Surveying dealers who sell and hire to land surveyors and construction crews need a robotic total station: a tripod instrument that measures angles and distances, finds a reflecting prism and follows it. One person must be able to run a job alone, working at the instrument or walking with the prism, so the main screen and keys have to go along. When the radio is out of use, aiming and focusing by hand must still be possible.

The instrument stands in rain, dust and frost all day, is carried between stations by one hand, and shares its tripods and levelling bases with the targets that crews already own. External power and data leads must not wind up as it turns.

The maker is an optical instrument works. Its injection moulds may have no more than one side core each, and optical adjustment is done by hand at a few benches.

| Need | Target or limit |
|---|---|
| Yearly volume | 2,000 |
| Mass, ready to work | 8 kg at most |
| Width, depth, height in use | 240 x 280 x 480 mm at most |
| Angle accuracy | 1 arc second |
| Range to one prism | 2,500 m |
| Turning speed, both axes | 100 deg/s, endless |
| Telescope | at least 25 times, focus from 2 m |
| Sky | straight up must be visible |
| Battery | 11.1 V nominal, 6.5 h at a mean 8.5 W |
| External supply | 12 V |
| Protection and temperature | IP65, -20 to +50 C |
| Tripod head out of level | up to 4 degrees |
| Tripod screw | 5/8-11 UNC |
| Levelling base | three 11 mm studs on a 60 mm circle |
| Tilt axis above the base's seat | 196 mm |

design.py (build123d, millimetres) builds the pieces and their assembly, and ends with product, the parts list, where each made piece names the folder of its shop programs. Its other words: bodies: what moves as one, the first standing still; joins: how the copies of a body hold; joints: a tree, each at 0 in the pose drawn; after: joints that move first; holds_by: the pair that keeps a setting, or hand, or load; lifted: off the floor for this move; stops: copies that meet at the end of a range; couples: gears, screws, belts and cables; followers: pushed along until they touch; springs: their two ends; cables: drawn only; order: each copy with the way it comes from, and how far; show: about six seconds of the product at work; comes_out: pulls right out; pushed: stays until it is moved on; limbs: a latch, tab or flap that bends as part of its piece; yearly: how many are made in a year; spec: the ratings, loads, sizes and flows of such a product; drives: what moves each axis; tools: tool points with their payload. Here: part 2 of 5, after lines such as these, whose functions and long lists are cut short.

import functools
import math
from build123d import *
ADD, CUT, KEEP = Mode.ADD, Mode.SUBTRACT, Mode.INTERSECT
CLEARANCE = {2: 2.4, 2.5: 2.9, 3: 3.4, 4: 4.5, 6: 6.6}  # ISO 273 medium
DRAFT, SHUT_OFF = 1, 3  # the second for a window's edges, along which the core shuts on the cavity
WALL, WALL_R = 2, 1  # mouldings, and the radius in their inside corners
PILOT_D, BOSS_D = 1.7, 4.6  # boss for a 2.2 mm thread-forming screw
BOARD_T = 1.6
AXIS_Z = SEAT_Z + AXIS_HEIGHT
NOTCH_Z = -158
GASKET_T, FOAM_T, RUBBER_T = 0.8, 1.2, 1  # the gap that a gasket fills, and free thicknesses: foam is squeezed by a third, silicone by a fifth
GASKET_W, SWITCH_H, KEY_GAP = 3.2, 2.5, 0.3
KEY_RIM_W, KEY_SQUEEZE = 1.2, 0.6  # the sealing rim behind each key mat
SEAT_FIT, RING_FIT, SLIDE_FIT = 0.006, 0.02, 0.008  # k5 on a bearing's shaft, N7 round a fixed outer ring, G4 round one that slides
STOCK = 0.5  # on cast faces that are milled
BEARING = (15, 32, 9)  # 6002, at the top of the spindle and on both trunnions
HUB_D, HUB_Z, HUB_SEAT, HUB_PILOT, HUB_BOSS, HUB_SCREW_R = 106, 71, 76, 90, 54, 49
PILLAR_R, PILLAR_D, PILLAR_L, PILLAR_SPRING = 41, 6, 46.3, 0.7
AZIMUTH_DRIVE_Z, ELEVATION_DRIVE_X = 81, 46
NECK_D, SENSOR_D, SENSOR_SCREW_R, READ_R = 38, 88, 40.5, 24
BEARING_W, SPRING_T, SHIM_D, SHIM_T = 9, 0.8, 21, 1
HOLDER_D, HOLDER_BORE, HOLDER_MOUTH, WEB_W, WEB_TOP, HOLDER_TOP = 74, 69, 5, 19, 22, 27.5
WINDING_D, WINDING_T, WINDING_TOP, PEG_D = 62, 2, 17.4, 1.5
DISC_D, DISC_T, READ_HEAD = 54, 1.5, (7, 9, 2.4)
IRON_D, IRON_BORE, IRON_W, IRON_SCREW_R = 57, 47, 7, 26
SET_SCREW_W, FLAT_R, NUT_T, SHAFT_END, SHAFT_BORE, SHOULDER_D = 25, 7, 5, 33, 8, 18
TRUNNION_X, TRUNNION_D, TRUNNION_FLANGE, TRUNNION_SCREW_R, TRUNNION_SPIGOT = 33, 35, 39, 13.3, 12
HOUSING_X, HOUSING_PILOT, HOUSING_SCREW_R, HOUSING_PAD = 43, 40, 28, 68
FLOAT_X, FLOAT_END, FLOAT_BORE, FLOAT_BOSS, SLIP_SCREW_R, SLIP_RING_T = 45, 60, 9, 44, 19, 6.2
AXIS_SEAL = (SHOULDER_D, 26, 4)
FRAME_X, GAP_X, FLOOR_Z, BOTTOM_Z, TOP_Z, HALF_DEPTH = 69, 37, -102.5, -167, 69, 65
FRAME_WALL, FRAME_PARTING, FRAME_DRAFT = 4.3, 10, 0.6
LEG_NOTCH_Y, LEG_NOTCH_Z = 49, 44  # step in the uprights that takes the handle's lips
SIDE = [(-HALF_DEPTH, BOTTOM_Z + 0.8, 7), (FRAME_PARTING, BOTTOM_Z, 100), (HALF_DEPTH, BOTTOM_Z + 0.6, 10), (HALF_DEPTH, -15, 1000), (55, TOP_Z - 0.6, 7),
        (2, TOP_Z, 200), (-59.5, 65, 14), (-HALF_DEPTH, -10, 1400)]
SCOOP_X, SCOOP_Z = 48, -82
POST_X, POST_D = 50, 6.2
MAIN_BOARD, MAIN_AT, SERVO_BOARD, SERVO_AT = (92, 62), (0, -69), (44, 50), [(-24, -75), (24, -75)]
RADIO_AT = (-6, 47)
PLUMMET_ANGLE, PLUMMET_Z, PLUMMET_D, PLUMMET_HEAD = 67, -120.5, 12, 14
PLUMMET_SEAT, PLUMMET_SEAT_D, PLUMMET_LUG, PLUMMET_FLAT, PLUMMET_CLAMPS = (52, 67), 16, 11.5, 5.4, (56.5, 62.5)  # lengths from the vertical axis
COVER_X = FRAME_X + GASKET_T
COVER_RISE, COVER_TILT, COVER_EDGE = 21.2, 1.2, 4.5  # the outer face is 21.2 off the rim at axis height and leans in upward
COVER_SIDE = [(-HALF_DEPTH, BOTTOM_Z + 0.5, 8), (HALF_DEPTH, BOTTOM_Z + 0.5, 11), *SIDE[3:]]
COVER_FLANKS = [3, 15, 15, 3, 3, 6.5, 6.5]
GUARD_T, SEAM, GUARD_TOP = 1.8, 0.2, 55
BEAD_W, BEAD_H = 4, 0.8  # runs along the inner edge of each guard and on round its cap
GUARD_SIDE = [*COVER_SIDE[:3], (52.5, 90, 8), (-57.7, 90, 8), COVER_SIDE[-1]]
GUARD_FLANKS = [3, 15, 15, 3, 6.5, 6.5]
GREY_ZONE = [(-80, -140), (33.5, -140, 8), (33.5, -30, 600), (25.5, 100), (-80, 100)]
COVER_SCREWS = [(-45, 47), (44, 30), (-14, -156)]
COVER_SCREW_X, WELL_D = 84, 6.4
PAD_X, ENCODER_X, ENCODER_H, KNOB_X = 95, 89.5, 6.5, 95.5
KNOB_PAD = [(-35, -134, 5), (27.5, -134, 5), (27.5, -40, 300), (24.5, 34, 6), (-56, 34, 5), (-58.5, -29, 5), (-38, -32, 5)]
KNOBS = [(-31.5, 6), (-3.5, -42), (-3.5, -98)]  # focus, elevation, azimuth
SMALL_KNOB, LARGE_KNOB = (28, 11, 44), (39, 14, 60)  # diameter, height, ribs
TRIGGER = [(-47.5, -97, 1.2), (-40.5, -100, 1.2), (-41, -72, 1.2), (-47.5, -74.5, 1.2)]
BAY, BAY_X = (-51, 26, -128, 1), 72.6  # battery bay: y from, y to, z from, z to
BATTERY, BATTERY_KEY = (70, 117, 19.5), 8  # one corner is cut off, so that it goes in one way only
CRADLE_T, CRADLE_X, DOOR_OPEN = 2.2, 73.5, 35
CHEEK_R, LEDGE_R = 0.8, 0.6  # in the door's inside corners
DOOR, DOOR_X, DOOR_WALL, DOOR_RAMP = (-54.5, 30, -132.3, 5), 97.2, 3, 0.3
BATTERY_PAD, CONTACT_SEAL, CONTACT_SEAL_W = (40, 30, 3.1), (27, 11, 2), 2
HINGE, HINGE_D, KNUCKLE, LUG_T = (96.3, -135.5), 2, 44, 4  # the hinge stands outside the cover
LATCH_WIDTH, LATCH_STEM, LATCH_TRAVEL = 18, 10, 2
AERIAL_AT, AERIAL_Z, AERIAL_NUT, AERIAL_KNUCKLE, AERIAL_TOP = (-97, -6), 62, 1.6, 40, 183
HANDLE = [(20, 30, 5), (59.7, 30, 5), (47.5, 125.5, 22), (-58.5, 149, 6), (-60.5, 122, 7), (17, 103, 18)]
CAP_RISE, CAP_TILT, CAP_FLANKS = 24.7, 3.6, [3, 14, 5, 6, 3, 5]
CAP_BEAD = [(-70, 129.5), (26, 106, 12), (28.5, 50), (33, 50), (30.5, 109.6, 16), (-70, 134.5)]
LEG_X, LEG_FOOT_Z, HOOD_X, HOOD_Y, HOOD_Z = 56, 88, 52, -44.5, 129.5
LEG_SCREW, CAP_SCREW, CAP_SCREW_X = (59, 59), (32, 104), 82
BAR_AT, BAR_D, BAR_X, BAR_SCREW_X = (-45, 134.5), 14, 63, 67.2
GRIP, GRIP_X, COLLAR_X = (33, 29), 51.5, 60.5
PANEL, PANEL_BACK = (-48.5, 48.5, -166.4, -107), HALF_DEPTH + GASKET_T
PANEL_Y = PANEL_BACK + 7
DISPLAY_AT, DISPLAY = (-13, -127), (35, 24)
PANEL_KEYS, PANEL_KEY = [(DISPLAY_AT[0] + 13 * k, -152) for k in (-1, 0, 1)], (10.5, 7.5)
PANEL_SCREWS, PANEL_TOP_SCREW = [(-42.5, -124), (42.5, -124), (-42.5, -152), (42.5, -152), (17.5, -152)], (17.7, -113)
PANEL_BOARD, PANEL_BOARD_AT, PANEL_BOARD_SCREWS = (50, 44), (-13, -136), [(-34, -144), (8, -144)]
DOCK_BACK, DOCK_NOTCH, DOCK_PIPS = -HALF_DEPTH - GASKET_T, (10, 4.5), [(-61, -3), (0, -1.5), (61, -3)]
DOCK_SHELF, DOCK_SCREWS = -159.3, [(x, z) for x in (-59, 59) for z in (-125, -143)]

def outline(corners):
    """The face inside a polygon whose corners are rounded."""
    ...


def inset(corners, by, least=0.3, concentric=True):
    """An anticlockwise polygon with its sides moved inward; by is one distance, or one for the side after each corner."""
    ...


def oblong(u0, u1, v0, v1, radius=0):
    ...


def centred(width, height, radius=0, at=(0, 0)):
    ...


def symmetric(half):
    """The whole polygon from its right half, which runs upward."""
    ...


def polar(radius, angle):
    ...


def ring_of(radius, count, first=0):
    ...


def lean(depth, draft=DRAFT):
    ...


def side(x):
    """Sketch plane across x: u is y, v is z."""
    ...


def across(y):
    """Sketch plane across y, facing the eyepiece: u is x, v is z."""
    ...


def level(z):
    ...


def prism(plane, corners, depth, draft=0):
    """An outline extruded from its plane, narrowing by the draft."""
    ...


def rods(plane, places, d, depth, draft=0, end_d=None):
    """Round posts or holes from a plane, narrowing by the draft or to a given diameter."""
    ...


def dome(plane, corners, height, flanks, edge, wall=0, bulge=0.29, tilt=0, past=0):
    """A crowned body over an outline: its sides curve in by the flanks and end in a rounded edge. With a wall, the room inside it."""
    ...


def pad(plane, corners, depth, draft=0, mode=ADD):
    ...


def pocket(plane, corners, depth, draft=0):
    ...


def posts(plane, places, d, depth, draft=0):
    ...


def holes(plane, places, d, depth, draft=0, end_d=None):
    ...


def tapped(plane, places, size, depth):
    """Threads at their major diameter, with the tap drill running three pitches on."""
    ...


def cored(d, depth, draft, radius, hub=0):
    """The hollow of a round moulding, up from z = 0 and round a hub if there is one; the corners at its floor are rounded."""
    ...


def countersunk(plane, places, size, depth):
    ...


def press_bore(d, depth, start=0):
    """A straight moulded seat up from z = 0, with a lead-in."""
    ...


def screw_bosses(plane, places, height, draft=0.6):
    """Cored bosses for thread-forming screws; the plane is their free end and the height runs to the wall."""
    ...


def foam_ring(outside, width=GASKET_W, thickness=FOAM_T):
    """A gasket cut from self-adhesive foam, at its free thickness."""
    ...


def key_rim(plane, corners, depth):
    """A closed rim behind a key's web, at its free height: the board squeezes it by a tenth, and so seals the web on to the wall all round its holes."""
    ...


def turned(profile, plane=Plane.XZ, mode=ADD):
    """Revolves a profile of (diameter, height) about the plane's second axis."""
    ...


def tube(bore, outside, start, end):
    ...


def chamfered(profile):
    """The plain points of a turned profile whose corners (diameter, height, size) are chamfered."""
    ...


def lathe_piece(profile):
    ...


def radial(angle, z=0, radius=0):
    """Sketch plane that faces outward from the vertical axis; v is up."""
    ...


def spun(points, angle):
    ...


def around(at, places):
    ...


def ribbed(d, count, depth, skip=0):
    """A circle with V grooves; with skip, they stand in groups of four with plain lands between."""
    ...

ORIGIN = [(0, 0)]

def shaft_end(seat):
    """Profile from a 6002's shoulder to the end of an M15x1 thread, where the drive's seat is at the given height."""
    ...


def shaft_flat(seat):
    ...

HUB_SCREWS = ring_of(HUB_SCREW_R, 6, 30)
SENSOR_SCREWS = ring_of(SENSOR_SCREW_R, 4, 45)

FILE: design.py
# ---------------------------------------------------------------- direct drive, twice
HOLDER = [(HOLDER_BORE, HOLDER_MOUTH, 0.4), (HOLDER_D, HOLDER_MOUTH, 0.4), (HOLDER_D, WEB_TOP, 0.6), (24, WEB_TOP), (24, HOLDER_TOP, 0.4), (BEARING[0] + 0.02, HOLDER_TOP, 0.3), (BEARING[0] + 0.02, WEB_W, 0.4),
          (IRON_D, WEB_W), (IRON_D, WEB_W - 1, 0.3), (HOLDER_BORE, WEB_W - 1)]
IRON_RING = [(IRON_BORE, IRON_W, 0.3), (DISC_D + 0.1, IRON_W), (DISC_D + 0.1, IRON_W - 1), (IRON_D - 0.04, IRON_W - 1, 0.3), (IRON_D - 0.04, WEB_W, 0.4), (IRON_BORE, WEB_W, 0.3)]  # the code disc lies in its lip
PEGS, READ_ANGLES = [polar((WINDING_D - WINDING_T) / 2, angle) for angle in (60, 195, 305)], (90, 270)  # the winding's pegs centre and clock it on the board
IRON_SCREWS = ring_of(IRON_SCREW_R, 3, 60)
HOLDER_HOLES = (level(WEB_TOP), IRON_SCREWS, CLEARANCE[2], WEB_W - WEB_TOP)
SET_SCREW_TAP = (side(12), [(0, SET_SCREW_W)], 3, -6)
IRON_TAPS = (level(WEB_W), IRON_SCREWS, 2, -4.5)


def make_magnet_holder():
    with BuildPart() as holder:
        turned(chamfered(HOLDER))
        holes(*HOLDER_HOLES)
        holes(*SET_SCREW_TAP)
    return holder.part


def make_iron_ring():
    with BuildPart() as ring:
        turned(chamfered(IRON_RING))
        tapped(*IRON_TAPS)
    return ring.part


def make_sensor_board():
    with BuildPart() as board:
        with BuildSketch():
            Circle(SENSOR_D / 2)
            Circle(NECK_D / 2 + 0.1, mode=CUT)
            add(outline(oblong(-50, -36, -3, 3, 1)), mode=CUT)  # way for the slip ring's lead
            with Locations(*SENSOR_SCREWS):
                Circle(2.7 / 2, mode=CUT)
            with Locations(*PEGS):
                Circle(PEG_D / 2 + 0.05, mode=CUT)
            for k in range(3):  # the tilt sensor's pillars stand on the hub here
                add(outline(spun(oblong(PILLAR_R - 3.5, 50, -3.5, 3.5, 3.4), 30 + 120 * k)), mode=CUT)
        extrude(amount=BOARD_T)
    return board.part


# ---------------------------------------------------------------- tilt axis; these pieces lie along their own z, with heights from the middle of the telescope
TRUNNION_ROOT = [(SHAFT_BORE, TRUNNION_X - 4, 0.5), (TRUNNION_SPIGOT - 0.02, TRUNNION_X - 4, 0.4), (TRUNNION_SPIGOT - 0.02, TRUNNION_X), (TRUNNION_D, TRUNNION_X, 0.3), (TRUNNION_D, TRUNNION_FLANGE, 0.3), (SHOULDER_D, TRUNNION_FLANGE)]
DRIVE_TRUNNION = TRUNNION_ROOT + shaft_end(ELEVATION_DRIVE_X)
FLOAT_NUT_X, SEAL_X = FLOAT_X + BEARING[2], TRUNNION_FLANGE + 0.8
FLOAT_TRUNNION = [(FLOAT_BORE, TRUNNION_X - 4, 0.5), *TRUNNION_ROOT[1:], (SHOULDER_D, FLOAT_X, 0.3), (BEARING[0] + SEAT_FIT, FLOAT_X), (BEARING[0] + SEAT_FIT, FLOAT_NUT_X - 1), (13.6, FLOAT_NUT_X - 1),
                  (13.6, FLOAT_NUT_X + 1), (15, FLOAT_NUT_X + 1), (15, FLOAT_END - 0.5, 0.7), (FLOAT_BORE, FLOAT_END - 0.5, 0.3)]
TRUNNION_SCREWS = ring_of(TRUNNION_SCREW_R, 4, 45)
TRUNNION_SINKS = (level(TRUNNION_FLANGE), TRUNNION_SCREWS, 3, TRUNNION_X - TRUNNION_FLANGE)
HOUSING_ROOT = [(AXIS_SEAL[1], SEAL_X, 0.3), (TRUNNION_D + 0.6, SEAL_X), (TRUNNION_D + 0.6, GAP_X + 0.6, 0.3), (HOUSING_PILOT - 0.02, GAP_X + 0.6, 0.5), (HOUSING_PILOT - 0.02, HOUSING_X)]
DRIVE_HOUSING = HOUSING_ROOT + [(SENSOR_D, HOUSING_X, 0.3), (SENSOR_D, ELEVATION_DRIVE_X, 0.3), (NECK_D, ELEVATION_DRIVE_X), (NECK_D, ELEVATION_DRIVE_X + WEB_W - 1.5, 0.4),
                                (BEARING[1] - RING_FIT, ELEVATION_DRIVE_X + WEB_W - 1.5, 0.5), (BEARING[1] - RING_FIT, ELEVATION_DRIVE_X + BEARING_W), (AXIS_SEAL[1], ELEVATION_DRIVE_X + BEARING_W)]
# The float housing is steel throughout, and its ground bore keeps 0.008 of play on the spring-loaded outer ring at any temperature.
FLOAT_HOUSING = HOUSING_ROOT + [(HOUSING_PAD - 3, HOUSING_X, 0.3), (HOUSING_PAD - 3, ELEVATION_DRIVE_X, 0.3), (FLOAT_BOSS, ELEVATION_DRIVE_X), (FLOAT_BOSS, FLOAT_END, 0.4), (BEARING[1] + SLIDE_FIT, FLOAT_END, 0.5),
                                (BEARING[1] + SLIDE_FIT, FLOAT_X - SPRING_T), (AXIS_SEAL[1], FLOAT_X - SPRING_T)]
HOUSING_SCREWS = ring_of(HOUSING_SCREW_R, 4)
HOUSING_SINKS = (level(ELEVATION_DRIVE_X), HOUSING_SCREWS, 3, HOUSING_X - ELEVATION_DRIVE_X)
HOUSING_TAPS = (level(ELEVATION_DRIVE_X), SENSOR_SCREWS, 2.5, HOUSING_X - ELEVATION_DRIVE_X)
SLIP_TAPS = (level(FLOAT_END), ring_of(SLIP_SCREW_R, 3, 60), 2.5, -6.8)


def make_drive_trunnion():
    with BuildPart() as trunnion:
        turned(chamfered(DRIVE_TRUNNION))
        pocket(side(FLAT_R), shaft_flat(ELEVATION_DRIVE_X), 2)
        countersunk(*TRUNNION_SINKS)
    return trunnion.part


def make_float_trunnion():
    with BuildPart() as trunnion:
        turned(chamfered(FLOAT_TRUNNION))
        countersunk(*TRUNNION_SINKS)
    return trunnion.part


def make_drive_housing():
    with BuildPart() as housing:
        turned(chamfered(DRIVE_HOUSING))
        countersunk(*HOUSING_SINKS)
        holes(*HOUSING_TAPS)
    return housing.part


def make_float_housing():
    with BuildPart() as housing:
        turned(chamfered(FLOAT_HOUSING))
        countersunk(*HOUSING_SINKS)
        tapped(*SLIP_TAPS)
    return housing.part


# ---------------------------------------------------------------- frame
MAIN_HOLES = [(u * (MAIN_BOARD[0] / 2 - 4.5), v * (MAIN_BOARD[1] / 2 - 4.5)) for u in (-1, 1) for v in (-1, 1)]
SERVO_HOLES = [(-17.5, 20.5), (17.5, 20.5), (0, -20.5)]
RADIO_HOLES = [(-26, 0), (26, 0)]
INNER_POSTS = {1: [p for at in SERVO_AT for p in around(at, SERVO_HOLES)], -1: around(MAIN_AT, MAIN_HOLES) + around(RADIO_AT, RADIO_HOLES)}
FRONT_WINDOW = centred(PANEL_BOARD[0] + 3, PANEL_BOARD[1] + 3, 3, PANEL_BOARD_AT)
REAR_WINDOW = oblong(-50, 50, -155.6, -120.5, 4)
PLUMMET = radial(PLUMMET_ANGLE, PLUMMET_Z)
HUB_FACE = HUB_SEAT - AXIS_Z
FRAME_TAPS = ([(side(way * COVER_X), COVER_SCREWS, 3, -way * 7.5) for way in (1, -1)] + [(side(way * POST_X), INNER_POSTS[way], 3, -way * 6) for way in (1, -1)])
LEG_SCREWS = [(way * LEG_SCREW[0], LEG_SCREW[1]) for way in (1, -1)]
FRAME_THREADS = ([(side(way * HOUSING_X), HOUSING_SCREWS, 3, -way * 6.5) for way in (1, -1)]
                 + [(level(HUB_FACE), HUB_SCREWS, 3, 6.5), (across(LEG_NOTCH_Y), LEG_SCREWS, 6, 7.5)])
WALL_HOLES = [(across(PANEL_BACK), PANEL_SCREWS, 2.5, 6.5), (across(DOCK_BACK), DOCK_SCREWS, 2.5, -6.5)]
# The dock's screws lean, so that a straight driver reaches them through the open sides
DOCK_SKEW, DOCK_SCREW_L, DOCK_SCREW_HEAD, DOCK_SINK = 15, 9.5, 4.2, 5
DOCK_WAYS = [Plane((x, DOCK_BACK, z), x_dir=(0, 0, 1), z_dir=(*polar(1, 90 - math.copysign(DOCK_SKEW, x)), 0)) for x, z in DOCK_SCREWS]
# So does the screw under the front panel's top edge, which is reached through the rear window
PANEL_DIP = 5
PANEL_WAY = Plane((PANEL_TOP_SCREW[0], PANEL_BACK, PANEL_TOP_SCREW[1]), x_dir=PLUMMET.x_dir, z_dir=-PLUMMET.z_dir - Vector(0, 0, lean(1, PANEL_DIP)))
SKEW_SINKS = [*((way, DOCK_SCREW_HEAD + 2) for way in DOCK_WAYS), (PANEL_WAY, DOCK_SCREW_HEAD + 2.2)]
# The plummet lies in a reamed seat, against a shoulder; two set screws on its flat clock and clamp it, and are reached through the right side
PLUMMET_FACE = 75
PLUMMET_BORE = (PLUMMET.offset(PLUMMET_SEAT[1]), ORIGIN, PLUMMET_D, PLUMMET_SEAT[0] - PLUMMET_SEAT[1])
PLUMMET_SPOT = (PLUMMET.offset(PLUMMET_FACE), ORIGIN, PLUMMET_HEAD + 0.5, PLUMMET_SEAT[1] - PLUMMET_FACE)
PLUMMET_SIDE = radial(PLUMMET_ANGLE - 90, PLUMMET_Z)  # u runs along the plummet
PLUMMET_TAPS = (PLUMMET_SIDE.offset(PLUMMET_LUG), [(s, 0) for s in PLUMMET_CLAMPS], 3, PLUMMET_FLAT - PLUMMET_LUG)
PLUMMET_LAND = [(0, 59.8), polar(64.5, PLUMMET_ANGLE), polar(68, PLUMMET_ANGLE), (0, 62.5)]  # the wall beside the seat is drafted for the left core, which reaches over to it


def fork_gap(grow=0):
    """The room between the uprights, drafted from the parting, with flared edges and a scoop above the floor on each face."""
    def mouth(half, floor):
        return oblong(-half - grow, half + grow, floor - grow, 120, 3 + grow)

    def scoop(half, floor, top):
        return symmetric([(half + grow, floor - grow, 3 + grow), (half + grow, SCOOP_Z + grow / 2, 4), (half + grow - 13, top + grow)])

    with BuildPart() as gap:
        for way, flare in ((-1, 8.5), (1, 4.5)):
            pad(across(FRAME_PARTING), mouth(GAP_X, FLOOR_Z), FRAME_PARTING - way * 70, -FRAME_DRAFT)
            loft([across(way * (y - grow / 2)) * outline(mouth(GAP_X + wider, FLOOR_Z + 1)) for y, wider in ((46, -0.5), (56, flare * 0.25), (66 + grow, flare))])
            loft([across(way * (y - grow / 2)) * outline(scoop(half, floor, -66)) for y, half, floor in ((51, GAP_X - 1, FLOOR_Z + 0.5), (66 + grow, SCOOP_X + 1, FLOOR_Z - 2.5))], ruled=True)
    return gap.part


def leg_notch(grow_y=0, grow_z=0):
    return [(LEG_NOTCH_Y - grow_y, LEG_NOTCH_Z - grow_z, 1 + grow_z), (80, LEG_NOTCH_Z - grow_z - 0.5), (80, 100), (LEG_NOTCH_Y - grow_y, 100)]


def frame_room(way, share=1):
    """What one side core forms: the upright's pocket and its half of the tunnel under the fork."""
    wall = FRAME_WALL * share
    with BuildPart() as room:
        loft([side(way * FRAME_X) * outline(inset(SIDE, wall)), side(0) * outline(inset(SIDE, [wall + 2.2] * 2 + [wall + 0.8] * 6, 2))], ruled=True)
        add(fork_gap(wall), mode=CUT)
        brow = FLOOR_Z - wall - 1.2  # over the plummet's seat the floor is drafted for the side cores
        pocket(across(GAP_X), [(0, brow - 0.5), (way * GAP_X, brow), (way * GAP_X, brow + 4), (0, brow + 4)], -30)
        pocket(side(way * FRAME_X), leg_notch(6.6 * share, 4 * share), -way * 35, -FRAME_DRAFT)
    return room.part


def plummet_core(grow=0):
    """A window that the left core forms in the seat, between its two rings."""
    core = prism(side(8), inset(centred(6.4, 5.6, 1, (55.9, PLUMMET_Z)), -grow), 25, DRAFT)
    return core & prism(PLUMMET_SIDE.offset(5 + grow), centred(200, 20), -30)


def plummet_seat():
    start, end = PLUMMET_SEAT
    with BuildPart() as boss:
        posts(PLUMMET.offset(start), ORIGIN, PLUMMET_SEAT_D, end + 5 - start)
        pad(PLUMMET_SIDE, oblong(start, end + 7, -3.3, 3.3), PLUMMET_LUG, DRAFT)
        pocket(across(HALF_DEPTH - 2), centred(200, 400), -20)
        pad(level(PLUMMET_Z - PLUMMET_SEAT_D / 2 - 1), PLUMMET_LAND, PLUMMET_SEAT_D + 2)
    return boss.part


@functools.cache
def frame_casting():
    with BuildPart() as frame:
        pad(side(-FRAME_X), SIDE, 2 * FRAME_X)
        add(fork_gap(), mode=CUT)
        pocket(side(-FRAME_X), leg_notch(), 2 * FRAME_X)
        pad(across(HALF_DEPTH), oblong(PANEL[0], PANEL[1], PANEL[2] + 0.3, -152, 3), 9, -DRAFT)  # land for the front panel's gasket
        for plane, places, _, depth in WALL_HOLES:  # stops that set the squeeze of the panel's and the dock's gasket
            posts(plane, places, BOSS_D, depth / 5, -3)
        posts(across(PANEL_BACK), [PANEL_TOP_SCREW], BOSS_D, 1.3, -3)
        for way in (1, -1):
            add(frame_room(way), mode=CUT)
            posts(side(way * (HOUSING_X + STOCK)), ORIGIN, HOUSING_PAD, -way * 4, -3)
            posts(side(way * POST_X), INNER_POSTS[way], POST_D, -way * 10, -1.5)
            posts(side(way * COVER_X), COVER_SCREWS[:2], POST_D, -way * 30, -1.5)
            posts(side(way * COVER_X), COVER_SCREWS[2:], POST_D - 0.4, -way * 2)
            pad(side(way * FRAME_X), centred(POST_D, 12, 2.5, (COVER_SCREWS[2][0], COVER_SCREWS[2][1] - 3)), -way * 29, -DRAFT)
            holes(side(way * (HOUSING_X + STOCK)), ORIGIN, HOUSING_PILOT - 1, -way * 8, 2)
        add(plummet_seat())
        add(plummet_core(), mode=CUT)
        holes(across(HALF_DEPTH), [(HALF_DEPTH / math.tan(math.radians(PLUMMET_ANGLE)), PLUMMET_Z)], PLUMMET_D, 3.5, 20)
        holes(level(BOTTOM_Z), ORIGIN, HUB_PILOT - 1, 15, 1.5)
        pocket(across(HALF_DEPTH), FRONT_WINDOW, 6.5, 3)
        pocket(across(-HALF_DEPTH), REAR_WINDOW, -6.5, 3)
    return frame.part


def make_frame():
    with BuildPart() as frame:
        add(frame_casting())
        for way in (1, -1):
            holes(side(way * HOUSING_X), ORIGIN, HOUSING_PAD + 1, way * STOCK)
        holes(side(-HOUSING_X), ORIGIN, HOUSING_PILOT, 2 * HOUSING_X)
        holes(level(HUB_FACE), ORIGIN, HUB_D + 1, -2)
        holes(level(HUB_FACE), ORIGIN, HUB_PILOT, 14)
        for taps in FRAME_TAPS:
            tapped(*taps)
        for threads in FRAME_THREADS:
            holes(*threads)
        for hole in (WALL_HOLES[0], PLUMMET_BORE, PLUMMET_SPOT, PLUMMET_TAPS):
            holes(*hole)
        for way, mouth in SKEW_SINKS:
            turned([(0, -1), (2.5, -1), (2.5, DOCK_SINK - (DOCK_SCREW_HEAD - 2.5) / 2), (mouth, DOCK_SINK + (mouth - DOCK_SCREW_HEAD) / 2), (mouth, DOCK_SINK + 4), (0, DOCK_SINK + 4)],
                   Plane(way.origin, x_dir=way.x_dir, z_dir=-way.y_dir), CUT)
    return frame.part


def board_blank(size, places):
    with BuildPart() as board:
        pad(level(0), centred(*size, 2), BOARD_T)
        holes(level(0), places, 3.2, BOARD_T)
    return board.part


def make_main_board():
    return board_blank(MAIN_BOARD, MAIN_HOLES)


def make_servo_board():
    return board_blank(SERVO_BOARD, SERVO_HOLES)


# ---------------------------------------------------------------- side covers and edge guards; left pieces are drawn on the right and mirrored
COVER_GASKET = inset([*COVER_SIDE[:2], (HALF_DEPTH, -15, 850), (58, LEG_NOTCH_Z, 1), (LEG_NOTCH_Y, LEG_NOTCH_Z, 1), (LEG_NOTCH_Y, TOP_Z - 0.5, 2), *COVER_SIDE[4:]], 0.3), 4.1
COVER_FOAM_T = 1.3  # very soft silicone foam, 12 kPa: between its three screws a cover lifts 0.17, which leaves a quarter of squeeze
UNDER_GUARD = GUARD_T + SEAM
COVER_WELLS = [(side(COVER_SCREW_X), COVER_SCREWS[:1], WELL_D, 12, -DRAFT), (side(COVER_SCREW_X - UNDER_GUARD), COVER_SCREWS[1:], WELL_D + 2.7, 12, -DRAFT)]
# Covers and guards are gated on flat lands under their lower edges, off the gasket; each guard has a recess over its cover's land
COVER_GATE_Y, GUARD_GATE_Y, COVER_FOOT = 10, -10, COVER_SIDE[0][1]
GATE_LAND, GATE_RECESS = (9, 0.2, 2.6), (11, 0.7, 3.5)  # width, depth, length from the rim
COVER_FACE = Plane(side(COVER_X + COVER_RISE).location * Rot(-COVER_TILT, 0, 0))


def mirrored(part):
    with BuildPart() as left:
        add(mirror(part, Plane.YZ, mode=Mode.PRIVATE))
    return left.part


def make_cover_gasket():
    return foam_ring(*COVER_GASKET, COVER_FOAM_T)


def cover_skin(wall=0, past=0):
    return dome(side(COVER_X), COVER_SIDE, COVER_RISE, COVER_FLANKS, COVER_EDGE, wall, tilt=-COVER_TILT, past=past)


def aerial_boss(wall=0):
    def plan(x):
        y = AERIAL_AT[1]
        return outline(inset([(76, y - 11.5), (x, y - 9.5, 8.5), (x, y + 9.5, 8.5), (76, y + 11.5)], wall))

    boss = Solid.make_loft([(level(z) * plan(x)).outer_wire() for z, x in ((12, 88), (38, 101), (AERIAL_Z - wall, 106))])
    return boss.fillet(WALL_R, boss.edges().group_by(Axis.Z)[-1].sort_by(Axis.X)[1:]) if wall == WALL else boss


@functools.cache
def cover_form(hand, wall=0):
    """A side cover as a solid, or the room in it: a closed tub that steps in where the guard lies over it."""
    past = 1 if wall else 0
    with BuildPart() as form:
        add(cover_skin(wall, past))
        pad(side(COVER_X - past), inset(GREY_ZONE, wall), 35, FRAME_DRAFT, KEEP)
        add(cover_skin(wall + UNDER_GUARD, 1))
        pocket(side(COVER_X - past), centred(400, 400), -2)
        pocket(side(COVER_X - past), leg_notch(0.5 + wall, 1 + wall), 35, -FRAME_DRAFT)
        if hand > 0:
            add(dome(side(PAD_X - 10), KNOB_PAD, 10, 1.5, 2.4, wall, bulge=0.4))
            holes(side(ENCODER_X + WALL - wall), KNOBS, 17 + 2 * wall, 8, -3)
        else:
            add(aerial_boss(wall))
            pocket(side(BAY_X - wall), inset(oblong(*BAY, 3), -wall), 24, -DRAFT)
            bay = form.edges(Select.NEW) if wall else form.faces().filter_by_position(Axis.X, BAY_X - 0.1, BAY_X + 0.1).edges()
            fillet(bay, WALL_R)  # the bay's walls are rounded into the cover's, and into its floor
    return form.part


def under_rim(size, y, z, mode=ADD):
    """A land or recess that stands down from a wall's face at the rim's lower edge."""
    width, depth, length = size
    pad(side(COVER_X), oblong(y - width / 2, y + width / 2, z - depth, z + 1, 0.4), length, DRAFT, mode)


def cover_shell(hand):
    with BuildPart() as cover:
        add(cover_form(hand))
        add(cover_form(hand, WALL), mode=CUT)
        under_rim(GATE_LAND, COVER_GATE_Y, COVER_FOOT + UNDER_GUARD)
        posts(side(COVER_X), COVER_SCREWS, 7, COVER_SCREW_X - COVER_X - 1.5, -FRAME_DRAFT)
        with BuildPart() as wells:
            for plane, places, d, *_ in COVER_WELLS:
                posts(plane.offset(-WALL), places, d + 2.8, 12, -DRAFT)
            add(cover_skin(UNDER_GUARD + WALL / 2, 1), mode=KEEP)
        posts(side(COVER_SCREW_X), COVER_SCREWS[:1], WELL_D + 2.9, 4.6, -DRAFT)
        for well in COVER_WELLS:
            holes(*well)
        holes(side(COVER_X), COVER_SCREWS, CLEARANCE[3] + 0.3, COVER_SCREW_X - COVER_X, FRAME_DRAFT)
    return cover.part


KNOB_BOARD_X, TRIGGER_AT, TRIGGER_WEB_X, KNOB_BOARD_SCREWS = ENCODER_X - ENCODER_H - BOARD_T, (-44, -86), 90.3, [(-44, -109), (-44, -63)]
TRIGGER_SKIRT, TRIGGER_SKIRT_T, TRIGGER_GAP = 3.5, 0.5, 0.2

def make_right_cover():
    with BuildPart() as cover:
        add(cover_shell(1))
        holes(side(ENCODER_X), KNOBS, 7.2, WALL)
        pocket(side(85), inset(TRIGGER, -0.25), 12)
        for y, z in KNOB_BOARD_SCREWS:
            screw_bosses(side(KNOB_BOARD_X + BOARD_T), [(y, z)], COVER_X + COVER_RISE + lean(z, COVER_TILT) - WALL - KNOB_BOARD_X - BOARD_T)
        pocket(COVER_FACE, oblong(-32, 20, 41, 54, 1.5), -0.3)  # field for a label
        for k in range(4):  # mark of the tilt axis
            pocket(side(PAD_X), spun(oblong(1.2, 6, -0.5, 0.5), 90 * k), -0.6)
    return cover.part


BAY_MIDDLE = (BAY[0] + BAY[1]) / 2
BATTERY_CONTACT_AT = (BAY_MIDDLE, -19)
LUG_FACES = [(BAY_MIDDLE + way * (KNUCKLE / 2 + 0.25 + LUG_T), way) for way in (-1, 1)]
LUG_HOLES = [(across(y), [(-HINGE[0], HINGE[1])], HINGE_D, way * LUG_T) for y, way in LUG_FACES]
LATCH_SLOT = (side(COVER_X), oblong(BAY_MIDDLE - 7, BAY_MIDDLE + 7, BAY[3] - 1, BAY[3] + 4.7), 19.5, SHUT_OFF)  # the latch's barb lies here
VENT_AT = (BAY_MIDDLE, BAY[3] + 1.5)
CRADLE_Z = BAY[2] + 0.3 + CRADLE_T  # the battery stands here
DOOR_STOP_Z = HINGE[1] + spun([(CRADLE_X - HINGE[0], CRADLE_Z - HINGE[1])], -DOOR_OPEN)[0][1]  # where the cradle's inner edge has risen to
AERIAL_HOLE = (level(AERIAL_Z + 1), [AERIAL_AT], 6.5, -5)


def left_cover_moulding():
    with BuildPart() as cover:
        add(cover_shell(-1))
        pocket(side(BAY_X), centred(22, 6, 1, BATTERY_CONTACT_AT), -WALL)
        pocket(side(BAY_X), inset(centred(*CONTACT_SEAL, BATTERY_CONTACT_AT), -0.4), -GASKET_T, DRAFT)  # seat of the contact gasket
        pad(side(BAY_X - WALL), oblong(BAY_MIDDLE - 9, BAY_MIDDLE + 9, BAY[3] + 1, BAY[3] + 6.5, 1), 19.6, -DRAFT)  # closes the slot, but for its end under the vent
        pocket(*LATCH_SLOT)
        for y in BAY[:2]:  # ribs that stop the door
            pad(side(BAY_X - 0.5), centred(4, 2.4, 0.4, (y + math.copysign(1, BAY_MIDDLE - y), DOOR_STOP_Z + 0.9)), 13, FRAME_DRAFT)
        for y, way in LUG_FACES:
            pad(across(y), around(HINGE, [(-3.4, -2.7), (2.5, -2.5, 2.4), (2.5, 2.5, 2.4), (-3.4, 2.7)]), way * LUG_T)
    return mirrored(cover.part)


def make_left_cover():
    with BuildPart() as cover:
        add(left_cover_moulding())
        for hole in (*LUG_HOLES, AERIAL_HOLE):
            holes(*hole)
    return cover.part


def guard_skin(wall=0):
    return dome(side(COVER_X), GUARD_SIDE, COVER_RISE, GUARD_FLANKS, COVER_EDGE, wall, tilt=-COVER_TILT, past=1 if wall > 0 else 0)


def make_right_guard():
    with BuildPart() as guard:
        add(guard_skin())
        add(guard_skin(-BEAD_H) & prism(side(COVER_X), inset(GREY_ZONE, -SEAM - BEAD_W), 30, FRAME_DRAFT))
        add(guard_skin(GUARD_T), mode=CUT)
        pocket(side(COVER_X), inset(GREY_ZONE, -SEAM), 30, -FRAME_DRAFT)
        pocket(side(COVER_X), oblong(-90, 90, GUARD_TOP, 120), 30, -FRAME_DRAFT)
        for y, z in COVER_SCREWS[1:]:
            inside = COVER_X + COVER_RISE - lean(z, COVER_TILT) * math.copysign(1, z) - GUARD_T
            posts(side(COVER_SCREW_X - UNDER_GUARD), [(y, z)], WELL_D + 2.4, inside + 0.5 - COVER_SCREW_X + UNDER_GUARD, -DRAFT)
        holes(side(COVER_SCREW_X), COVER_SCREWS[1:], WELL_D, 12, -DRAFT)
        holes(side(COVER_SCREW_X), COVER_SCREWS[1:], CLEARANCE[3], -UNDER_GUARD)
        under_rim(GATE_LAND, GUARD_GATE_Y, COVER_FOOT)
        under_rim(GATE_RECESS, COVER_GATE_Y, COVER_FOOT + GUARD_T, CUT)
        pocket(COVER_FACE.offset(1), centred(20, 3, 1.4, (3, NOTCH_Z + 1.5)), -1.8)  # notch for measuring the instrument's height
    return guard.part


def make_left_guard():
    return mirrored(make_right_guard())


def knob_form(d, height, ribs):
    """A ribbed jog knob with the D bore of a 6 mm encoder shaft."""
    with BuildPart() as knob:
        pad(level(0), ribbed(d, ribs, 0.7), height, 1.5)
        turned([(0, height - 0.6), (d - 9, height - 0.6), (d - 8, height), (d - 3.6, height), (d + 1, height - 1.8), (d + 1, height + 1), (0, height + 1)], mode=CUT)
        pad(level(height - 0.6), ribbed(d - 9.4, ribs, 1.6), 0.4)  # a second ring of ribs on the face, for a fingertip
        holes(level(height - 0.6), ORIGIN, d - 13.4, 0.4)
        turned([(0, height - 1), (8, height - 1), (7, height), (4.5, height), (4, height - 0.5), (2.4, height - 0.5), (1.6, height - 0.1), (0, height - 0.1)])
        cored(d - 5.6, height - 2.6, 1.5, WALL_R, 9.5)
        holes(level(0), ORIGIN, 12, 1.5)
        press_bore(5.96, 9.2, 1.5)
        pad(level(9.2), oblong(-3.3, 3.3, 1.5, 3.4), -7.7, FRAME_DRAFT)
        pocket(level(1.5), centred(12, 1.4), 6, FRAME_DRAFT)  # a spring ring draws the slit hub on to the shaft
    return knob.part


def make_small_knob():
    return knob_form(*SMALL_KNOB)


def make_large_knob():
    return knob_form(*LARGE_KNOB)


KNOB_BOARD = [(-53, -113, 2), (9, -113, 2), (9, -28, 2), (-19, -12, 2), (-19, 18, 2), (-53, 18, 2)]


def knob_board_blank():
    return prism(level(0), KNOB_BOARD, BOARD_T) - rods(level(0), KNOB_BOARD_SCREWS, 2.4, BOARD_T)


def make_knob_board():
    with BuildPart() as board:
        add(knob_board_blank())
        holes(level(0), [lug for at in KNOBS for lug in around(at, [(0, -5.6), (0, 5.6)])], 2.6, BOARD_T)  # lugs of the EC11 encoders
    return board.part


def make_trigger_key():
    """The key floats on a thin skirt, and clicks its 1 N switch with 1.4 N: that is 0.06 N m about the vertical axis, which the servo holds."""
    with BuildPart() as key:
        rim = inset(TRIGGER, -TRIGGER_SKIRT - KEY_RIM_W)
        pad(COVER_FACE.offset(-WALL), TRIGGER, WALL + 1.2)
        pad(COVER_FACE.offset(-WALL), inset(rim, -0.2), -TRIGGER_SKIRT_T)
        key_rim(side(TRIGGER_WEB_X + 0.2), rim, KNOB_BOARD_X + BOARD_T - TRIGGER_WEB_X - 0.2)
        posts(side(KNOB_BOARD_X + BOARD_T + SWITCH_H + TRIGGER_GAP), [TRIGGER_AT], 3.5, 5.2, -DRAFT)
    return key.part


# ---------------------------------------------------------------- battery door
DOOR_HOLES = [(across(BAY_MIDDLE + way * KNUCKLE / 2), [(-HINGE[0], HINGE[1])], HINGE_D + 0.1, way * 5) for way in (-1, 1)]
LATCH_FOOT, LATCH_SPRING_X, LATCH_SPRING_TOP, LATCH_SPRING_D = -4.2, 90.6, -1.5, 4.4
LATCH_LEDGE, LATCH_WIRE, LATCH_SPRING_FREE = LATCH_FOOT - LATCH_TRAVEL, 0.35, 6.5
DOOR_INNER, DOOR_KNUCKLE = DOOR_X - DOOR_WALL, [(-2.1, 5), (-2.1, -2.1, 2), (2.1, -2.1, 2), (2.1, 1.5, 2), (0.5, 5)]


def door_form(wall=0):
    """A shallow tray that slopes down to the cover along its rear edge."""
    ramp = [(2.2 - wall + DOOR_RAMP * run, DOOR[0] + run) for run in (-5, 30)]
    with BuildPart() as form:
        pad(side(88), inset(oblong(*DOOR, 4), wall), DOOR_X - wall - 88, DRAFT)
        section = Plane(COVER_FACE.from_local_coords((0, -150, 0)), x_dir=COVER_FACE.z_dir, z_dir=COVER_FACE.y_dir)
        pad(section, [(-30, ramp[0][1]), *ramp, (ramp[1][0], 40), (-30, 40)], 170, mode=KEEP)
        edges = [edge for face in form.faces() if face.normal_at().X > 0.9 for edge in face.edges()]
        fillet([edge for edge in edges if sum(edge.is_same(other) for other in edges) == 1], max(1.2 - wall, CHEEK_R))
    return form.part


def battery_outline():
    """In y and z."""
    u, v = BATTERY[0] / 2, BATTERY[1] / 2
    return [(-u, -v, 4), (u - BATTERY_KEY, -v, 1), (u, BATTERY_KEY - v, 1), (u, v, 4), (-u, v, 4)]


def cradle():
    """A ledge with two gussets, two cheeks and the wedge that keys the battery's cut corner."""
    u, root = BATTERY[0] / 2 + 0.3, side(DOOR_X)
    with BuildPart() as ribs:
        pad(side(CRADLE_X), centred(BAY[1] - BAY[0] - 3.6, CRADLE_T - 0.2, 0.5, (BAY_MIDDLE, CRADLE_Z - CRADLE_T / 2 - 0.06)), DOOR_X - CRADLE_X, -0.5)
        for way in (1, -1):
            pad(root, centred(2, 80, 0.6, (BAY_MIDDLE + way * (u + 1), CRADLE_Z + 77)), -17, FRAME_DRAFT)
            gusset = prism(across(80), [(CRADLE_X + 0.5, CRADLE_Z - 1.8), (DOOR_X, CRADLE_Z - 1.8), (DOOR_X, CRADLE_Z + 14), (CRADLE_X + 0.5, CRADLE_Z)], 160)
            add(prism(root, centred(2, 18, 0, (BAY_MIDDLE + way * (u + 0.9), CRADLE_Z + 6)), CRADLE_X - DOOR_X, FRAME_DRAFT) & gusset)  # the open door hangs on the ledge's ends
        pad(root, [(BAY_MIDDLE + u - BATTERY_KEY + 0.5, CRADLE_Z - 0.8), (BAY_MIDDLE + u - 2.6, CRADLE_Z - 0.8), (BAY_MIDDLE + u - 2.6, CRADLE_Z + BATTERY_KEY - 3.9, 0.4)], -15, FRAME_DRAFT)
        with BuildPart(mode=KEEP) as room:
            add(door_form(DOOR_WALL / 2))
            pad(side(CRADLE_X), oblong(*BAY), DOOR_INNER - 2.5 - CRADLE_X)
    return ribs.part


def door_moulding():
    with BuildPart() as door:
        add(door_form())
        add(door_form(DOOR_WALL), mode=CUT)
        pocket(COVER_FACE.offset(SEAM), centred(400, 400), -10)
        add(cradle())
        roots = door.edges(Select.NEW)
        fillet([edge for edge in roots if edge.center().Z > CRADLE_Z + 20], CHEEK_R)
        fillet([edge for edge in roots if edge.center().Z < CRADLE_Z + 1 and edge.length > BATTERY[0] / 2], LEDGE_R)
        pad(across(BAY_MIDDLE + KNUCKLE / 2), around(HINGE, DOOR_KNUCKLE), KNUCKLE)
        pocket(side(88), oblong(BAY_MIDDLE - LATCH_STEM / 2 - 0.2, BAY_MIDDLE + LATCH_STEM / 2 + 0.2, -LATCH_TRAVEL - 0.1, 10, 0.3), 15, -FRAME_DRAFT)
        pad(side(LATCH_SPRING_X - 3.5), centred(LATCH_STEM, 1.8, 0.4, (BAY_MIDDLE, LATCH_LEDGE - 0.95)), DOOR_INNER + 4 - LATCH_SPRING_X, -0.5)  # carries the latch's spring, and stops it
    return mirrored(door.part)


def make_battery_door():
    with BuildPart() as door:
        add(door_moulding())
        for hole in DOOR_HOLES:
            holes(*hole)
    return door.part


def make_battery_pad():
    with BuildPart() as cushion:  # urethane foam of 20 kPa at 25 %: after the latch's play and the door's bow it puts 17 N on the contacts and their gasket, which need 12
        pad(level(0), centred(*BATTERY_PAD[:2], 4), BATTERY_PAD[2])
    return cushion.part


def make_contact_gasket():
    """The door only sheds rain: the bay behind it is a closed tub, and this ring keeps the battery's contacts dry."""
    return foam_ring(centred(*CONTACT_SEAL), CONTACT_SEAL_W)


LATCH_FACE, LATCH_TAB_X, LATCH_PIN, LATCH_PIN_D, LATCH_PIN_L = COVER_X + LATCH_SLOT[2] - 0.15, DOOR_X + 0.1, (DOOR_INNER - 0.85, 1.1), 1.5, 18
LATCH = [(84.4, LATCH_FOOT, 0.4), (DOOR_INNER - 0.1, LATCH_FOOT, 0.4), (DOOR_INNER - 0.1, 0.2), (LATCH_TAB_X + 1, 0.2), (LATCH_TAB_X + 1, 3.8), (91.3, 3.8, 0.4), (91.3, -0.6), (LATCH_FACE, -0.6),
         (LATCH_FACE, 2.7), (LATCH_FACE - 0.6, 2.7), (84.4, -0.3)]
LATCH_TAB = oblong(LATCH_TAB_X, LATCH_TAB_X + 2.8, -2.6, 8, 0.8)
LATCH_WELL = (level(LATCH_FOOT), [(-LATCH_SPRING_X, BAY_MIDDLE)], LATCH_SPRING_D + 0.4, LATCH_SPRING_TOP - LATCH_FOOT, DRAFT)
LATCH_PIN_HOLE = (across(BAY_MIDDLE + LATCH_STEM / 2), [(-LATCH_PIN[0], LATCH_PIN[1])], LATCH_PIN_D, LATCH_STEM)


def latch_moulding():
    with BuildPart() as latch:
        for way in (1, -1):
            pad(across(BAY_MIDDLE), LATCH, way * LATCH_STEM / 2, 0.5)
            pad(across(BAY_MIDDLE), LATCH_TAB, way * LATCH_WIDTH / 2, 0.5)
    with BuildPart() as left:
        add(mirrored(latch.part))
        holes(*LATCH_WELL)
    return left.part


def make_door_latch():
    """A rigid bolt that the thumb slides down. Its tab bears on the door in line with its barb."""
    with BuildPart() as latch:
        add(latch_moulding())
        holes(*LATCH_PIN_HOLE)
    return latch.part


def make_latch_spring():
    return lathe_piece(tube(LATCH_SPRING_D - 2 * LATCH_WIRE, LATCH_SPRING_D, 0, LATCH_SPRING_TOP - LATCH_LEDGE))


# ---------------------------------------------------------------- handle
HOOD_FLARE = 0.6  # the hood is so much wider at its root: its edges lean, for mould and die to shut off along them
HOOD_ZONE = oblong(-80, HOOD_Y + HOOD_FLARE, HOOD_Z - HOOD_FLARE, 170)
LEG_SIDE = FRAME_X - 0.2
LEG_FOOT = [(20, TOP_Z - 0.15), (LEG_NOTCH_Y, TOP_Z - 0.5), (LEG_NOTCH_Y, LEG_NOTCH_Z + 0.4, 1), (57.9, LEG_NOTCH_Z + 0.4, 0.5), (52.1, LEG_FOOT_Z + 2), (18.8, LEG_FOOT_Z + 2)]
LEG = [*LEG_FOOT[:4], *HANDLE[2:]]
BAR_SEAT = (side(HOOD_X), [BAR_AT], BAR_D, BAR_X - HOOD_X)
BAR_HOLE = (side(BAR_X), [BAR_AT], CLEARANCE[6], BAR_SCREW_X - BAR_X)
LEG_SINK = (across(60), [LEG_SCREW], 12, 60 - LEG_NOTCH_Y - 2.5)
LEG_HOLE = (across(LEG_NOTCH_Y + 2.5), [LEG_SCREW], CLEARANCE[6], 2.5)
CAP_TAP = (side(LEG_SIDE), [CAP_SCREW], 3, -8)
LEG_ARM = [(20, TOP_Z), (55, TOP_Z), *HANDLE[2:]]
LEG_HOLLOWS = [(side(LEG_SIDE), inset(LEG_ARM, 3.3, 2.5), BAR_SCREW_X - LEG_SIDE, 3), (side(LEG_SIDE), inset(LEG_ARM, [3.6, 3.6, 3.6, 35.5, 3.6, 3.6], 2.5), LEG_X + 3.5 - LEG_SIDE, 3),
               (side(LEG_SIDE), oblong(24.5, 49, TOP_Z + 4, TOP_Z + 9.5, 2), -20, 2), (side(LEG_SIDE), centred(4.4, 3.6, 1.6, (-53.5, 126.8)), -13, 1.5)]


def hood_step():
    """The rebate in a leg in which the cap's hood lies."""
    with BuildPart() as step:
        pad(side(FRAME_X), inset(HOOD_ZONE, -SEAM), HOOD_X - FRAME_X - 1, SHUT_OFF)
        pocket(side(FRAME_X), inset(HANDLE, GUARD_T + SEAM), -22, -FRAME_DRAFT)
    return step.part


def leg_casting():
    with BuildPart() as leg:
        pad(side(LEG_SIDE), LEG, HOOD_X - LEG_SIDE, DRAFT)
        pocket(side(LEG_X), oblong(HOOD_Y, 90, 0, 170), -10, -DRAFT)
        pocket(side(COLLAR_X + SEAM), oblong(HOOD_Y, BAR_AT[0] + GRIP[0] / 2 + 0.8, 100, 170), -10, -DRAFT)  # the grip's collar lies here
        with BuildPart() as foot:
            pad(side(LEG_SIDE), inset(LEG_FOOT, 0.1), GAP_X + 0.7 - LEG_SIDE, FRAME_DRAFT)
            pocket(across(70), [(30, 65), (LEG_X + 2, LEG_FOOT_Z + 2, 0), (LEG_X + 2, 100), (30, 100)], 60)
        add(hood_step(), mode=CUT)
        for hollow in LEG_HOLLOWS:
            pocket(*hollow)
        holes(BAR_SEAT[0], [BAR_AT], BAR_D - 0.8, BAR_SEAT[3] - 0.4, 1.5)
        posts(side(LEG_SIDE), [CAP_SCREW], POST_D, -11, -2)
    return leg.part


def make_right_leg():
    with BuildPart() as leg:
        add(leg_casting())
        for hole in (BAR_SEAT, BAR_HOLE, LEG_SINK, LEG_HOLE):
            holes(*hole)
        tapped(*CAP_TAP)
    return leg.part


def make_left_leg():
    return mirrored(make_right_leg())


def cap_form(wall=0):
    with BuildPart() as form:
        base = side(FRAME_X)
        add(dome(base, HANDLE, CAP_RISE, CAP_FLANKS, 4, wall, bulge=0.32, tilt=-CAP_TILT))
        pad(base, inset(HANDLE, wall), HOOD_X - FRAME_X - max(wall, 0), -FRAME_DRAFT)
    return form.part


def make_right_cap():
    with BuildPart() as cap:
        add(cap_form())
        add(cap_form(-BEAD_H) & prism(side(HOOD_X), CAP_BEAD, 45, FRAME_DRAFT))
        add(cap_form(GUARD_T), mode=CUT)
        with BuildPart(mode=CUT) as inboard:
            pad(side(FRAME_X), oblong(-90, 90, 0, 180), -20)
            pocket(side(FRAME_X), HOOD_ZONE, -20, SHUT_OFF)
        pocket(side(FRAME_X), oblong(-90, 90, 0, GUARD_TOP + SEAM), 30, -FRAME_DRAFT)
        with BuildPart(mode=CUT) as cover:  # the side cover's corner
            add(cover_skin(-SEAM, 1))
            pad(side(FRAME_X), oblong(0, 40, 0, TOP_Z - 4), 30)
            pad(side(FRAME_X), inset(GREY_ZONE, -SEAM), 30, mode=KEEP)
        posts(side(LEG_SIDE), [CAP_SCREW], 7, CAP_SCREW_X - LEG_SIDE, -FRAME_DRAFT)
        posts(side(CAP_SCREW_X - 2), [CAP_SCREW], WELL_D + 2.8, 6.5, -DRAFT)
        holes(side(CAP_SCREW_X), [CAP_SCREW], WELL_D, 12, -DRAFT)
        holes(side(LEG_SIDE), [CAP_SCREW], CLEARANCE[3] + 0.3, CAP_SCREW_X - LEG_SIDE, FRAME_DRAFT)
    return cap.part


def make_left_cap():
    return mirrored(make_right_cap())


BAR_TAP = 14
HANDLE_BAR = [(6, -BAR_X), (BAR_D - 0.05, -BAR_X, 0.5), (BAR_D - 0.05, BAR_X, 0.5), (6, BAR_X), (6, BAR_X - BAR_TAP), (5, BAR_X - BAR_TAP), (5, BAR_X - BAR_TAP - 3), (0, BAR_X - BAR_TAP - 3),
              (0, BAR_TAP + 3 - BAR_X), (5, BAR_TAP + 3 - BAR_X), (5, BAR_TAP - BAR_X), (6, BAR_TAP - BAR_X)]
GRIP_TAP = (side(BAR_D / 2), ORIGIN, 3, -8)
GRIP_SEAT = 11.5


def make_handle_bar():
    with BuildPart() as bar:
        turned(chamfered(HANDLE_BAR))
        tapped(*GRIP_TAP)
    return bar.part


GRIP_SCREW_PLANE = Plane((0, 0, 0), x_dir=(1, 0, 0), z_dir=(0, 1, 0))


def make_grip():
    section = [(-GRIP[0] / 2 - 0.8, 0.5 - GRIP[1] / 2, 5), (GRIP[0] / 2 - 1, -GRIP[1] / 2 - 1, 12), (GRIP[0] / 2 - 1, GRIP[1] / 2 - 1.5, 12), (1 - GRIP[0] / 2, GRIP[1] / 2 + 0.8, 4)]
    with BuildPart() as grip:
        loft([side(x) * outline(inset(section, less)) for x, less in ((-GRIP_X, 0.5), (0, 0), (GRIP_X, 0.5))])
        with BuildPart() as collars:
            for way in (1, -1):
                loft([side(way * x) * outline(inset(section, less)) for x, less in ((GRIP_X - 2.5, 0.8), (GRIP_X + 0.5, -1), (COLLAR_X, -1.4))], ruled=True)
            pocket(across(HOOD_Y - BAR_AT[0] + 0.4), centred(140, 60), 30)
        holes(side(-COLLAR_X), ORIGIN, BAR_D - 0.05, 2 * COLLAR_X)
        holes(GRIP_SCREW_PLANE.offset(GRIP_SEAT), ORIGIN, WELL_D, 10)
        holes(GRIP_SCREW_PLANE, ORIGIN, CLEARANCE[3], 20)
    return grip.part


# ---------------------------------------------------------------- front panel and optical plummet
PLUMMET_BOSS, PLUMMET_COLLAR, PLUMMET_COLLAR_D, PLUMMET_RING_AT, PLUMMET_END = 82.5, (84, 94), 16, 94.8, 108
PLUMMET_BOSS_X = PANEL_Y / math.tan(math.radians(PLUMMET_ANGLE)) + 1
PLUMMET_RING = (18.5, PLUMMET_END - PLUMMET_RING_AT, 13.6, 20, 4.5)
PANEL_OUTLINE = oblong(*PANEL, 3)[:2] + oblong(*PANEL, 7)[2:]
PANEL_GASKET, PANEL_FOAM_T = inset(PANEL_OUTLINE, 0.3), 1.3
PANEL_BORE = (PLUMMET.offset(PLUMMET_BOSS), ORIGIN, PLUMMET_HEAD + 0.5, -17.5)
PANEL_LAND, LEAD_IN_L, LEAD_IN_ANGLE = 3.5, 1.3, 20  # the plummet's O-ring, greased, goes in over a cone that is wider than the ring (ISO 3601-2)
PANEL_LEAD_IN = (PANEL_BORE[0], ORIGIN, PANEL_BORE[2] + 2 * lean(LEAD_IN_L, LEAD_IN_ANGLE), -LEAD_IN_L, LEAD_IN_ANGLE)
PANEL_PILOT = (PANEL_WAY.offset(0.5), ORIGIN, PILOT_D, -5.6)


def make_panel_gasket():
    return foam_ring(PANEL_GASKET, GASKET_W, PANEL_FOAM_T)  # 50 kPa: between its six screws the panel lifts 0.12, which leaves 29 % of squeeze


def panel_form(wall=0):
    return dome(across(PANEL_BACK), PANEL_OUTLINE, PANEL_BACK - PANEL_Y, 0.6, 1.6, wall, bulge=0.5, past=1 if wall else 0)


def plummet_boss(wall=0):
    with BuildPart() as boss:
        add(rods(across(PANEL_Y - 1 - wall * 1.5), [(PLUMMET_BOSS_X, PLUMMET_Z)], 26 - 2 * wall, -12, 12))
        pocket(PLUMMET.offset(PLUMMET_BOSS - PANEL_LAND * wall / WALL), centred(60, 60), 20)
    return boss.part


def panel_moulding():
    width, depth, length = GATE_LAND
    with BuildPart() as panel:
        add(panel_form())
        add(plummet_boss())
        add([panel_form(WALL), plummet_boss(WALL)], mode=CUT)
        pad(across(PANEL_BACK), oblong(-width / 2, width / 2, PANEL[2] - depth, PANEL[2] + 1, 0.4), -length, DRAFT)  # the gate's land, under the lower edge and off the gasket
        with BuildPart() as land:  # carries the O-ring's seat on round the boss's low side
            posts(across(PANEL_Y - WALL / 2), [(PLUMMET_BOSS_X - 1, PLUMMET_Z)], 19, 5, 12)
            pad(PLUMMET.offset(PLUMMET_BOSS - PANEL_LAND), centred(60, 60), 20, mode=KEEP)
        pocket(across(PANEL_Y), centred(*DISPLAY, 1, DISPLAY_AT), WALL)
        loft([across(PANEL_Y) * outline(centred(DISPLAY[0] + 11, DISPLAY[1] + 4.5, 1.5, DISPLAY_AT)), across(PANEL_Y - 1.3) * outline(centred(*DISPLAY, 1, DISPLAY_AT))], mode=CUT)
        for at in PANEL_KEYS:
            pocket(across(PANEL_Y), inset(centred(*PANEL_KEY, 1.5, at), -0.25), WALL)
        screw_bosses(across(PANEL_BACK), PANEL_SCREWS + PANEL_BOARD_SCREWS, PANEL_BACK + WALL - PANEL_Y)
        posts(across(PANEL_BACK), around(PANEL_TOP_SCREW, [(0.8, 0)]), BOSS_D, PANEL_BACK + WALL / 2 - PANEL_Y, -FRAME_DRAFT)
    return panel.part


def make_front_panel():
    with BuildPart() as panel:
        add(panel_moulding())
        holes(*PANEL_BORE)
        holes(*PANEL_LEAD_IN)
        holes(*PANEL_PILOT)
    return panel.part


PANEL_WEB = centred(41, 11.8, 2.5, PANEL_KEYS[1])


def make_panel_keys():
    with BuildPart() as keys:
        pad(across(PANEL_Y - WALL), PANEL_WEB, 1)
        for at in PANEL_KEYS:
            pad(across(PANEL_Y - WALL), centred(*PANEL_KEY, 1.5, at), -WALL - 1.3, 3)
        posts(across(PANEL_Y - WALL - 1), PANEL_KEYS, 3.5, PANEL_Y - WALL - 1 - PANEL_BACK - SWITCH_H - KEY_GAP)
        key_rim(across(PANEL_Y - WALL - 1), PANEL_WEB, PANEL_Y - WALL - 1 - PANEL_BACK)
    return keys.part


def seen_from_front(places):
    """Places on the front panel in the panel board's own coordinates."""
    return [(PANEL_BOARD_AT[0] - x, z - PANEL_BOARD_AT[1]) for x, z in places]


def make_panel_board():
    with BuildPart() as board:
        pad(level(0), centred(*PANEL_BOARD, 2), BOARD_T)
        holes(level(0), seen_from_front(PANEL_BOARD_SCREWS), 2.4, BOARD_T)
    return board.part


# Plummet, 2.5 x. Mirror and objective are fixed in the tube. A keyed slide, lapped to 0.01 over 15, carries the reticle, and is pushed or pulled to focus from 0.5 m to infinity:
# the mark never turns, and the play is 0.3 on the ground from 1.5 m. Four screws in the slide's collar set the mark on the vertical axis, 35 either way at that height.
# The ocular screws in the slide to suit the eye. O-rings seal
PLUMMET_OBJECTIVE, PLUMMET_MOUTH, PLUMMET_SEAL, PLUMMET_KEY, PLUMMET_KEY_L = 58, 83.2, 80.1, 73.5, 4
SLIDE_D, SLIDE_BORE, SLIDE_START, SLIDE_SEAL, SLIDE_NOSE, SLIDE_OUT = 9, 6, 68.5, 79, 101.3, 1.5
PLUMMET_M, PLUMMET_PITCH, PLUMMET_FEMALE, PLUMMET_MALE, PLUMMET_LAND_D, PLUMMET_OCULAR_SEAL = 10, 0.5, (92, 97), (93, 96.2), 11, 99.4
PLUMMET_CELL, PLUMMET_CELL_D, PLUMMET_CELL_L, PLUMMET_LENS, PLUMMET_OCULAR_HEAD = 87.5, 8, 4, 100.5, 102
PLUMMET_MARK = 2.5  # the reticle's glass lies at the eye end of its cell, with the mark on its inner face
SLIDE_IN = PLUMMET_MOUTH - PLUMMET_COLLAR[0]


def ring_groove(d, floor, middle, width):
    return [(d, middle - width / 2), (floor, middle - width / 2), (floor, middle + width / 2), (d, middle + width / 2)]


PLUMMET_TUBE = [(8, -7), (11.4, -7, 0.5), (11.4, PLUMMET_SEAT[0] - 1), (PLUMMET_D - 0.01, PLUMMET_SEAT[0] - 0.2), (PLUMMET_D - 0.01, PLUMMET_SEAT[1]), (PLUMMET_HEAD, PLUMMET_SEAT[1], 0.3),
                *ring_groove(PLUMMET_HEAD, 12.2, PLUMMET_SEAL, 2), (PLUMMET_HEAD, PLUMMET_MOUTH, 0.3), (SLIDE_D, PLUMMET_MOUTH, 0.3), (SLIDE_D, SLIDE_START - 1.5), (8, SLIDE_START - 1.5)]
PLUMMET_SLIDE = [(SLIDE_BORE, SLIDE_START), (SLIDE_D - 0.01, SLIDE_START, 0.4), *ring_groove(SLIDE_D - 0.01, 7.4, SLIDE_SEAL, 1.5), (SLIDE_D - 0.01, PLUMMET_COLLAR[0]), (PLUMMET_COLLAR_D, PLUMMET_COLLAR[0], 0.3),
                 (PLUMMET_COLLAR_D, PLUMMET_COLLAR[1], 0.5), (13, PLUMMET_COLLAR[1]), (13, SLIDE_NOSE), (PLUMMET_LAND_D, SLIDE_NOSE, 0.3), (PLUMMET_LAND_D, PLUMMET_FEMALE[1]), (PLUMMET_M, PLUMMET_FEMALE[1]),
                 (PLUMMET_M, PLUMMET_FEMALE[0]), (PLUMMET_M - PLUMMET_PITCH, PLUMMET_FEMALE[0]), (PLUMMET_M - PLUMMET_PITCH, PLUMMET_CELL), (SLIDE_BORE, PLUMMET_CELL)]
PLUMMET_OCULAR = [(SLIDE_BORE, PLUMMET_MALE[0]), (PLUMMET_M, PLUMMET_MALE[0], 0.4), *ring_groove(PLUMMET_M, 9.2, PLUMMET_MALE[1] + 0.8, 1.6)[:3], (PLUMMET_LAND_D - 0.03, PLUMMET_MALE[1] + 1.6),
                  *ring_groove(PLUMMET_LAND_D - 0.03, 9.4, PLUMMET_OCULAR_SEAL, 1.5), (PLUMMET_LAND_D - 0.03, PLUMMET_OCULAR_HEAD), (PLUMMET_RING[2] - 0.04, PLUMMET_OCULAR_HEAD),
                  (PLUMMET_RING[2] - 0.04, PLUMMET_END - 3, 0.5), (8, PLUMMET_END - 3, 0.3), (8, PLUMMET_LENS), (SLIDE_BORE, PLUMMET_LENS)]
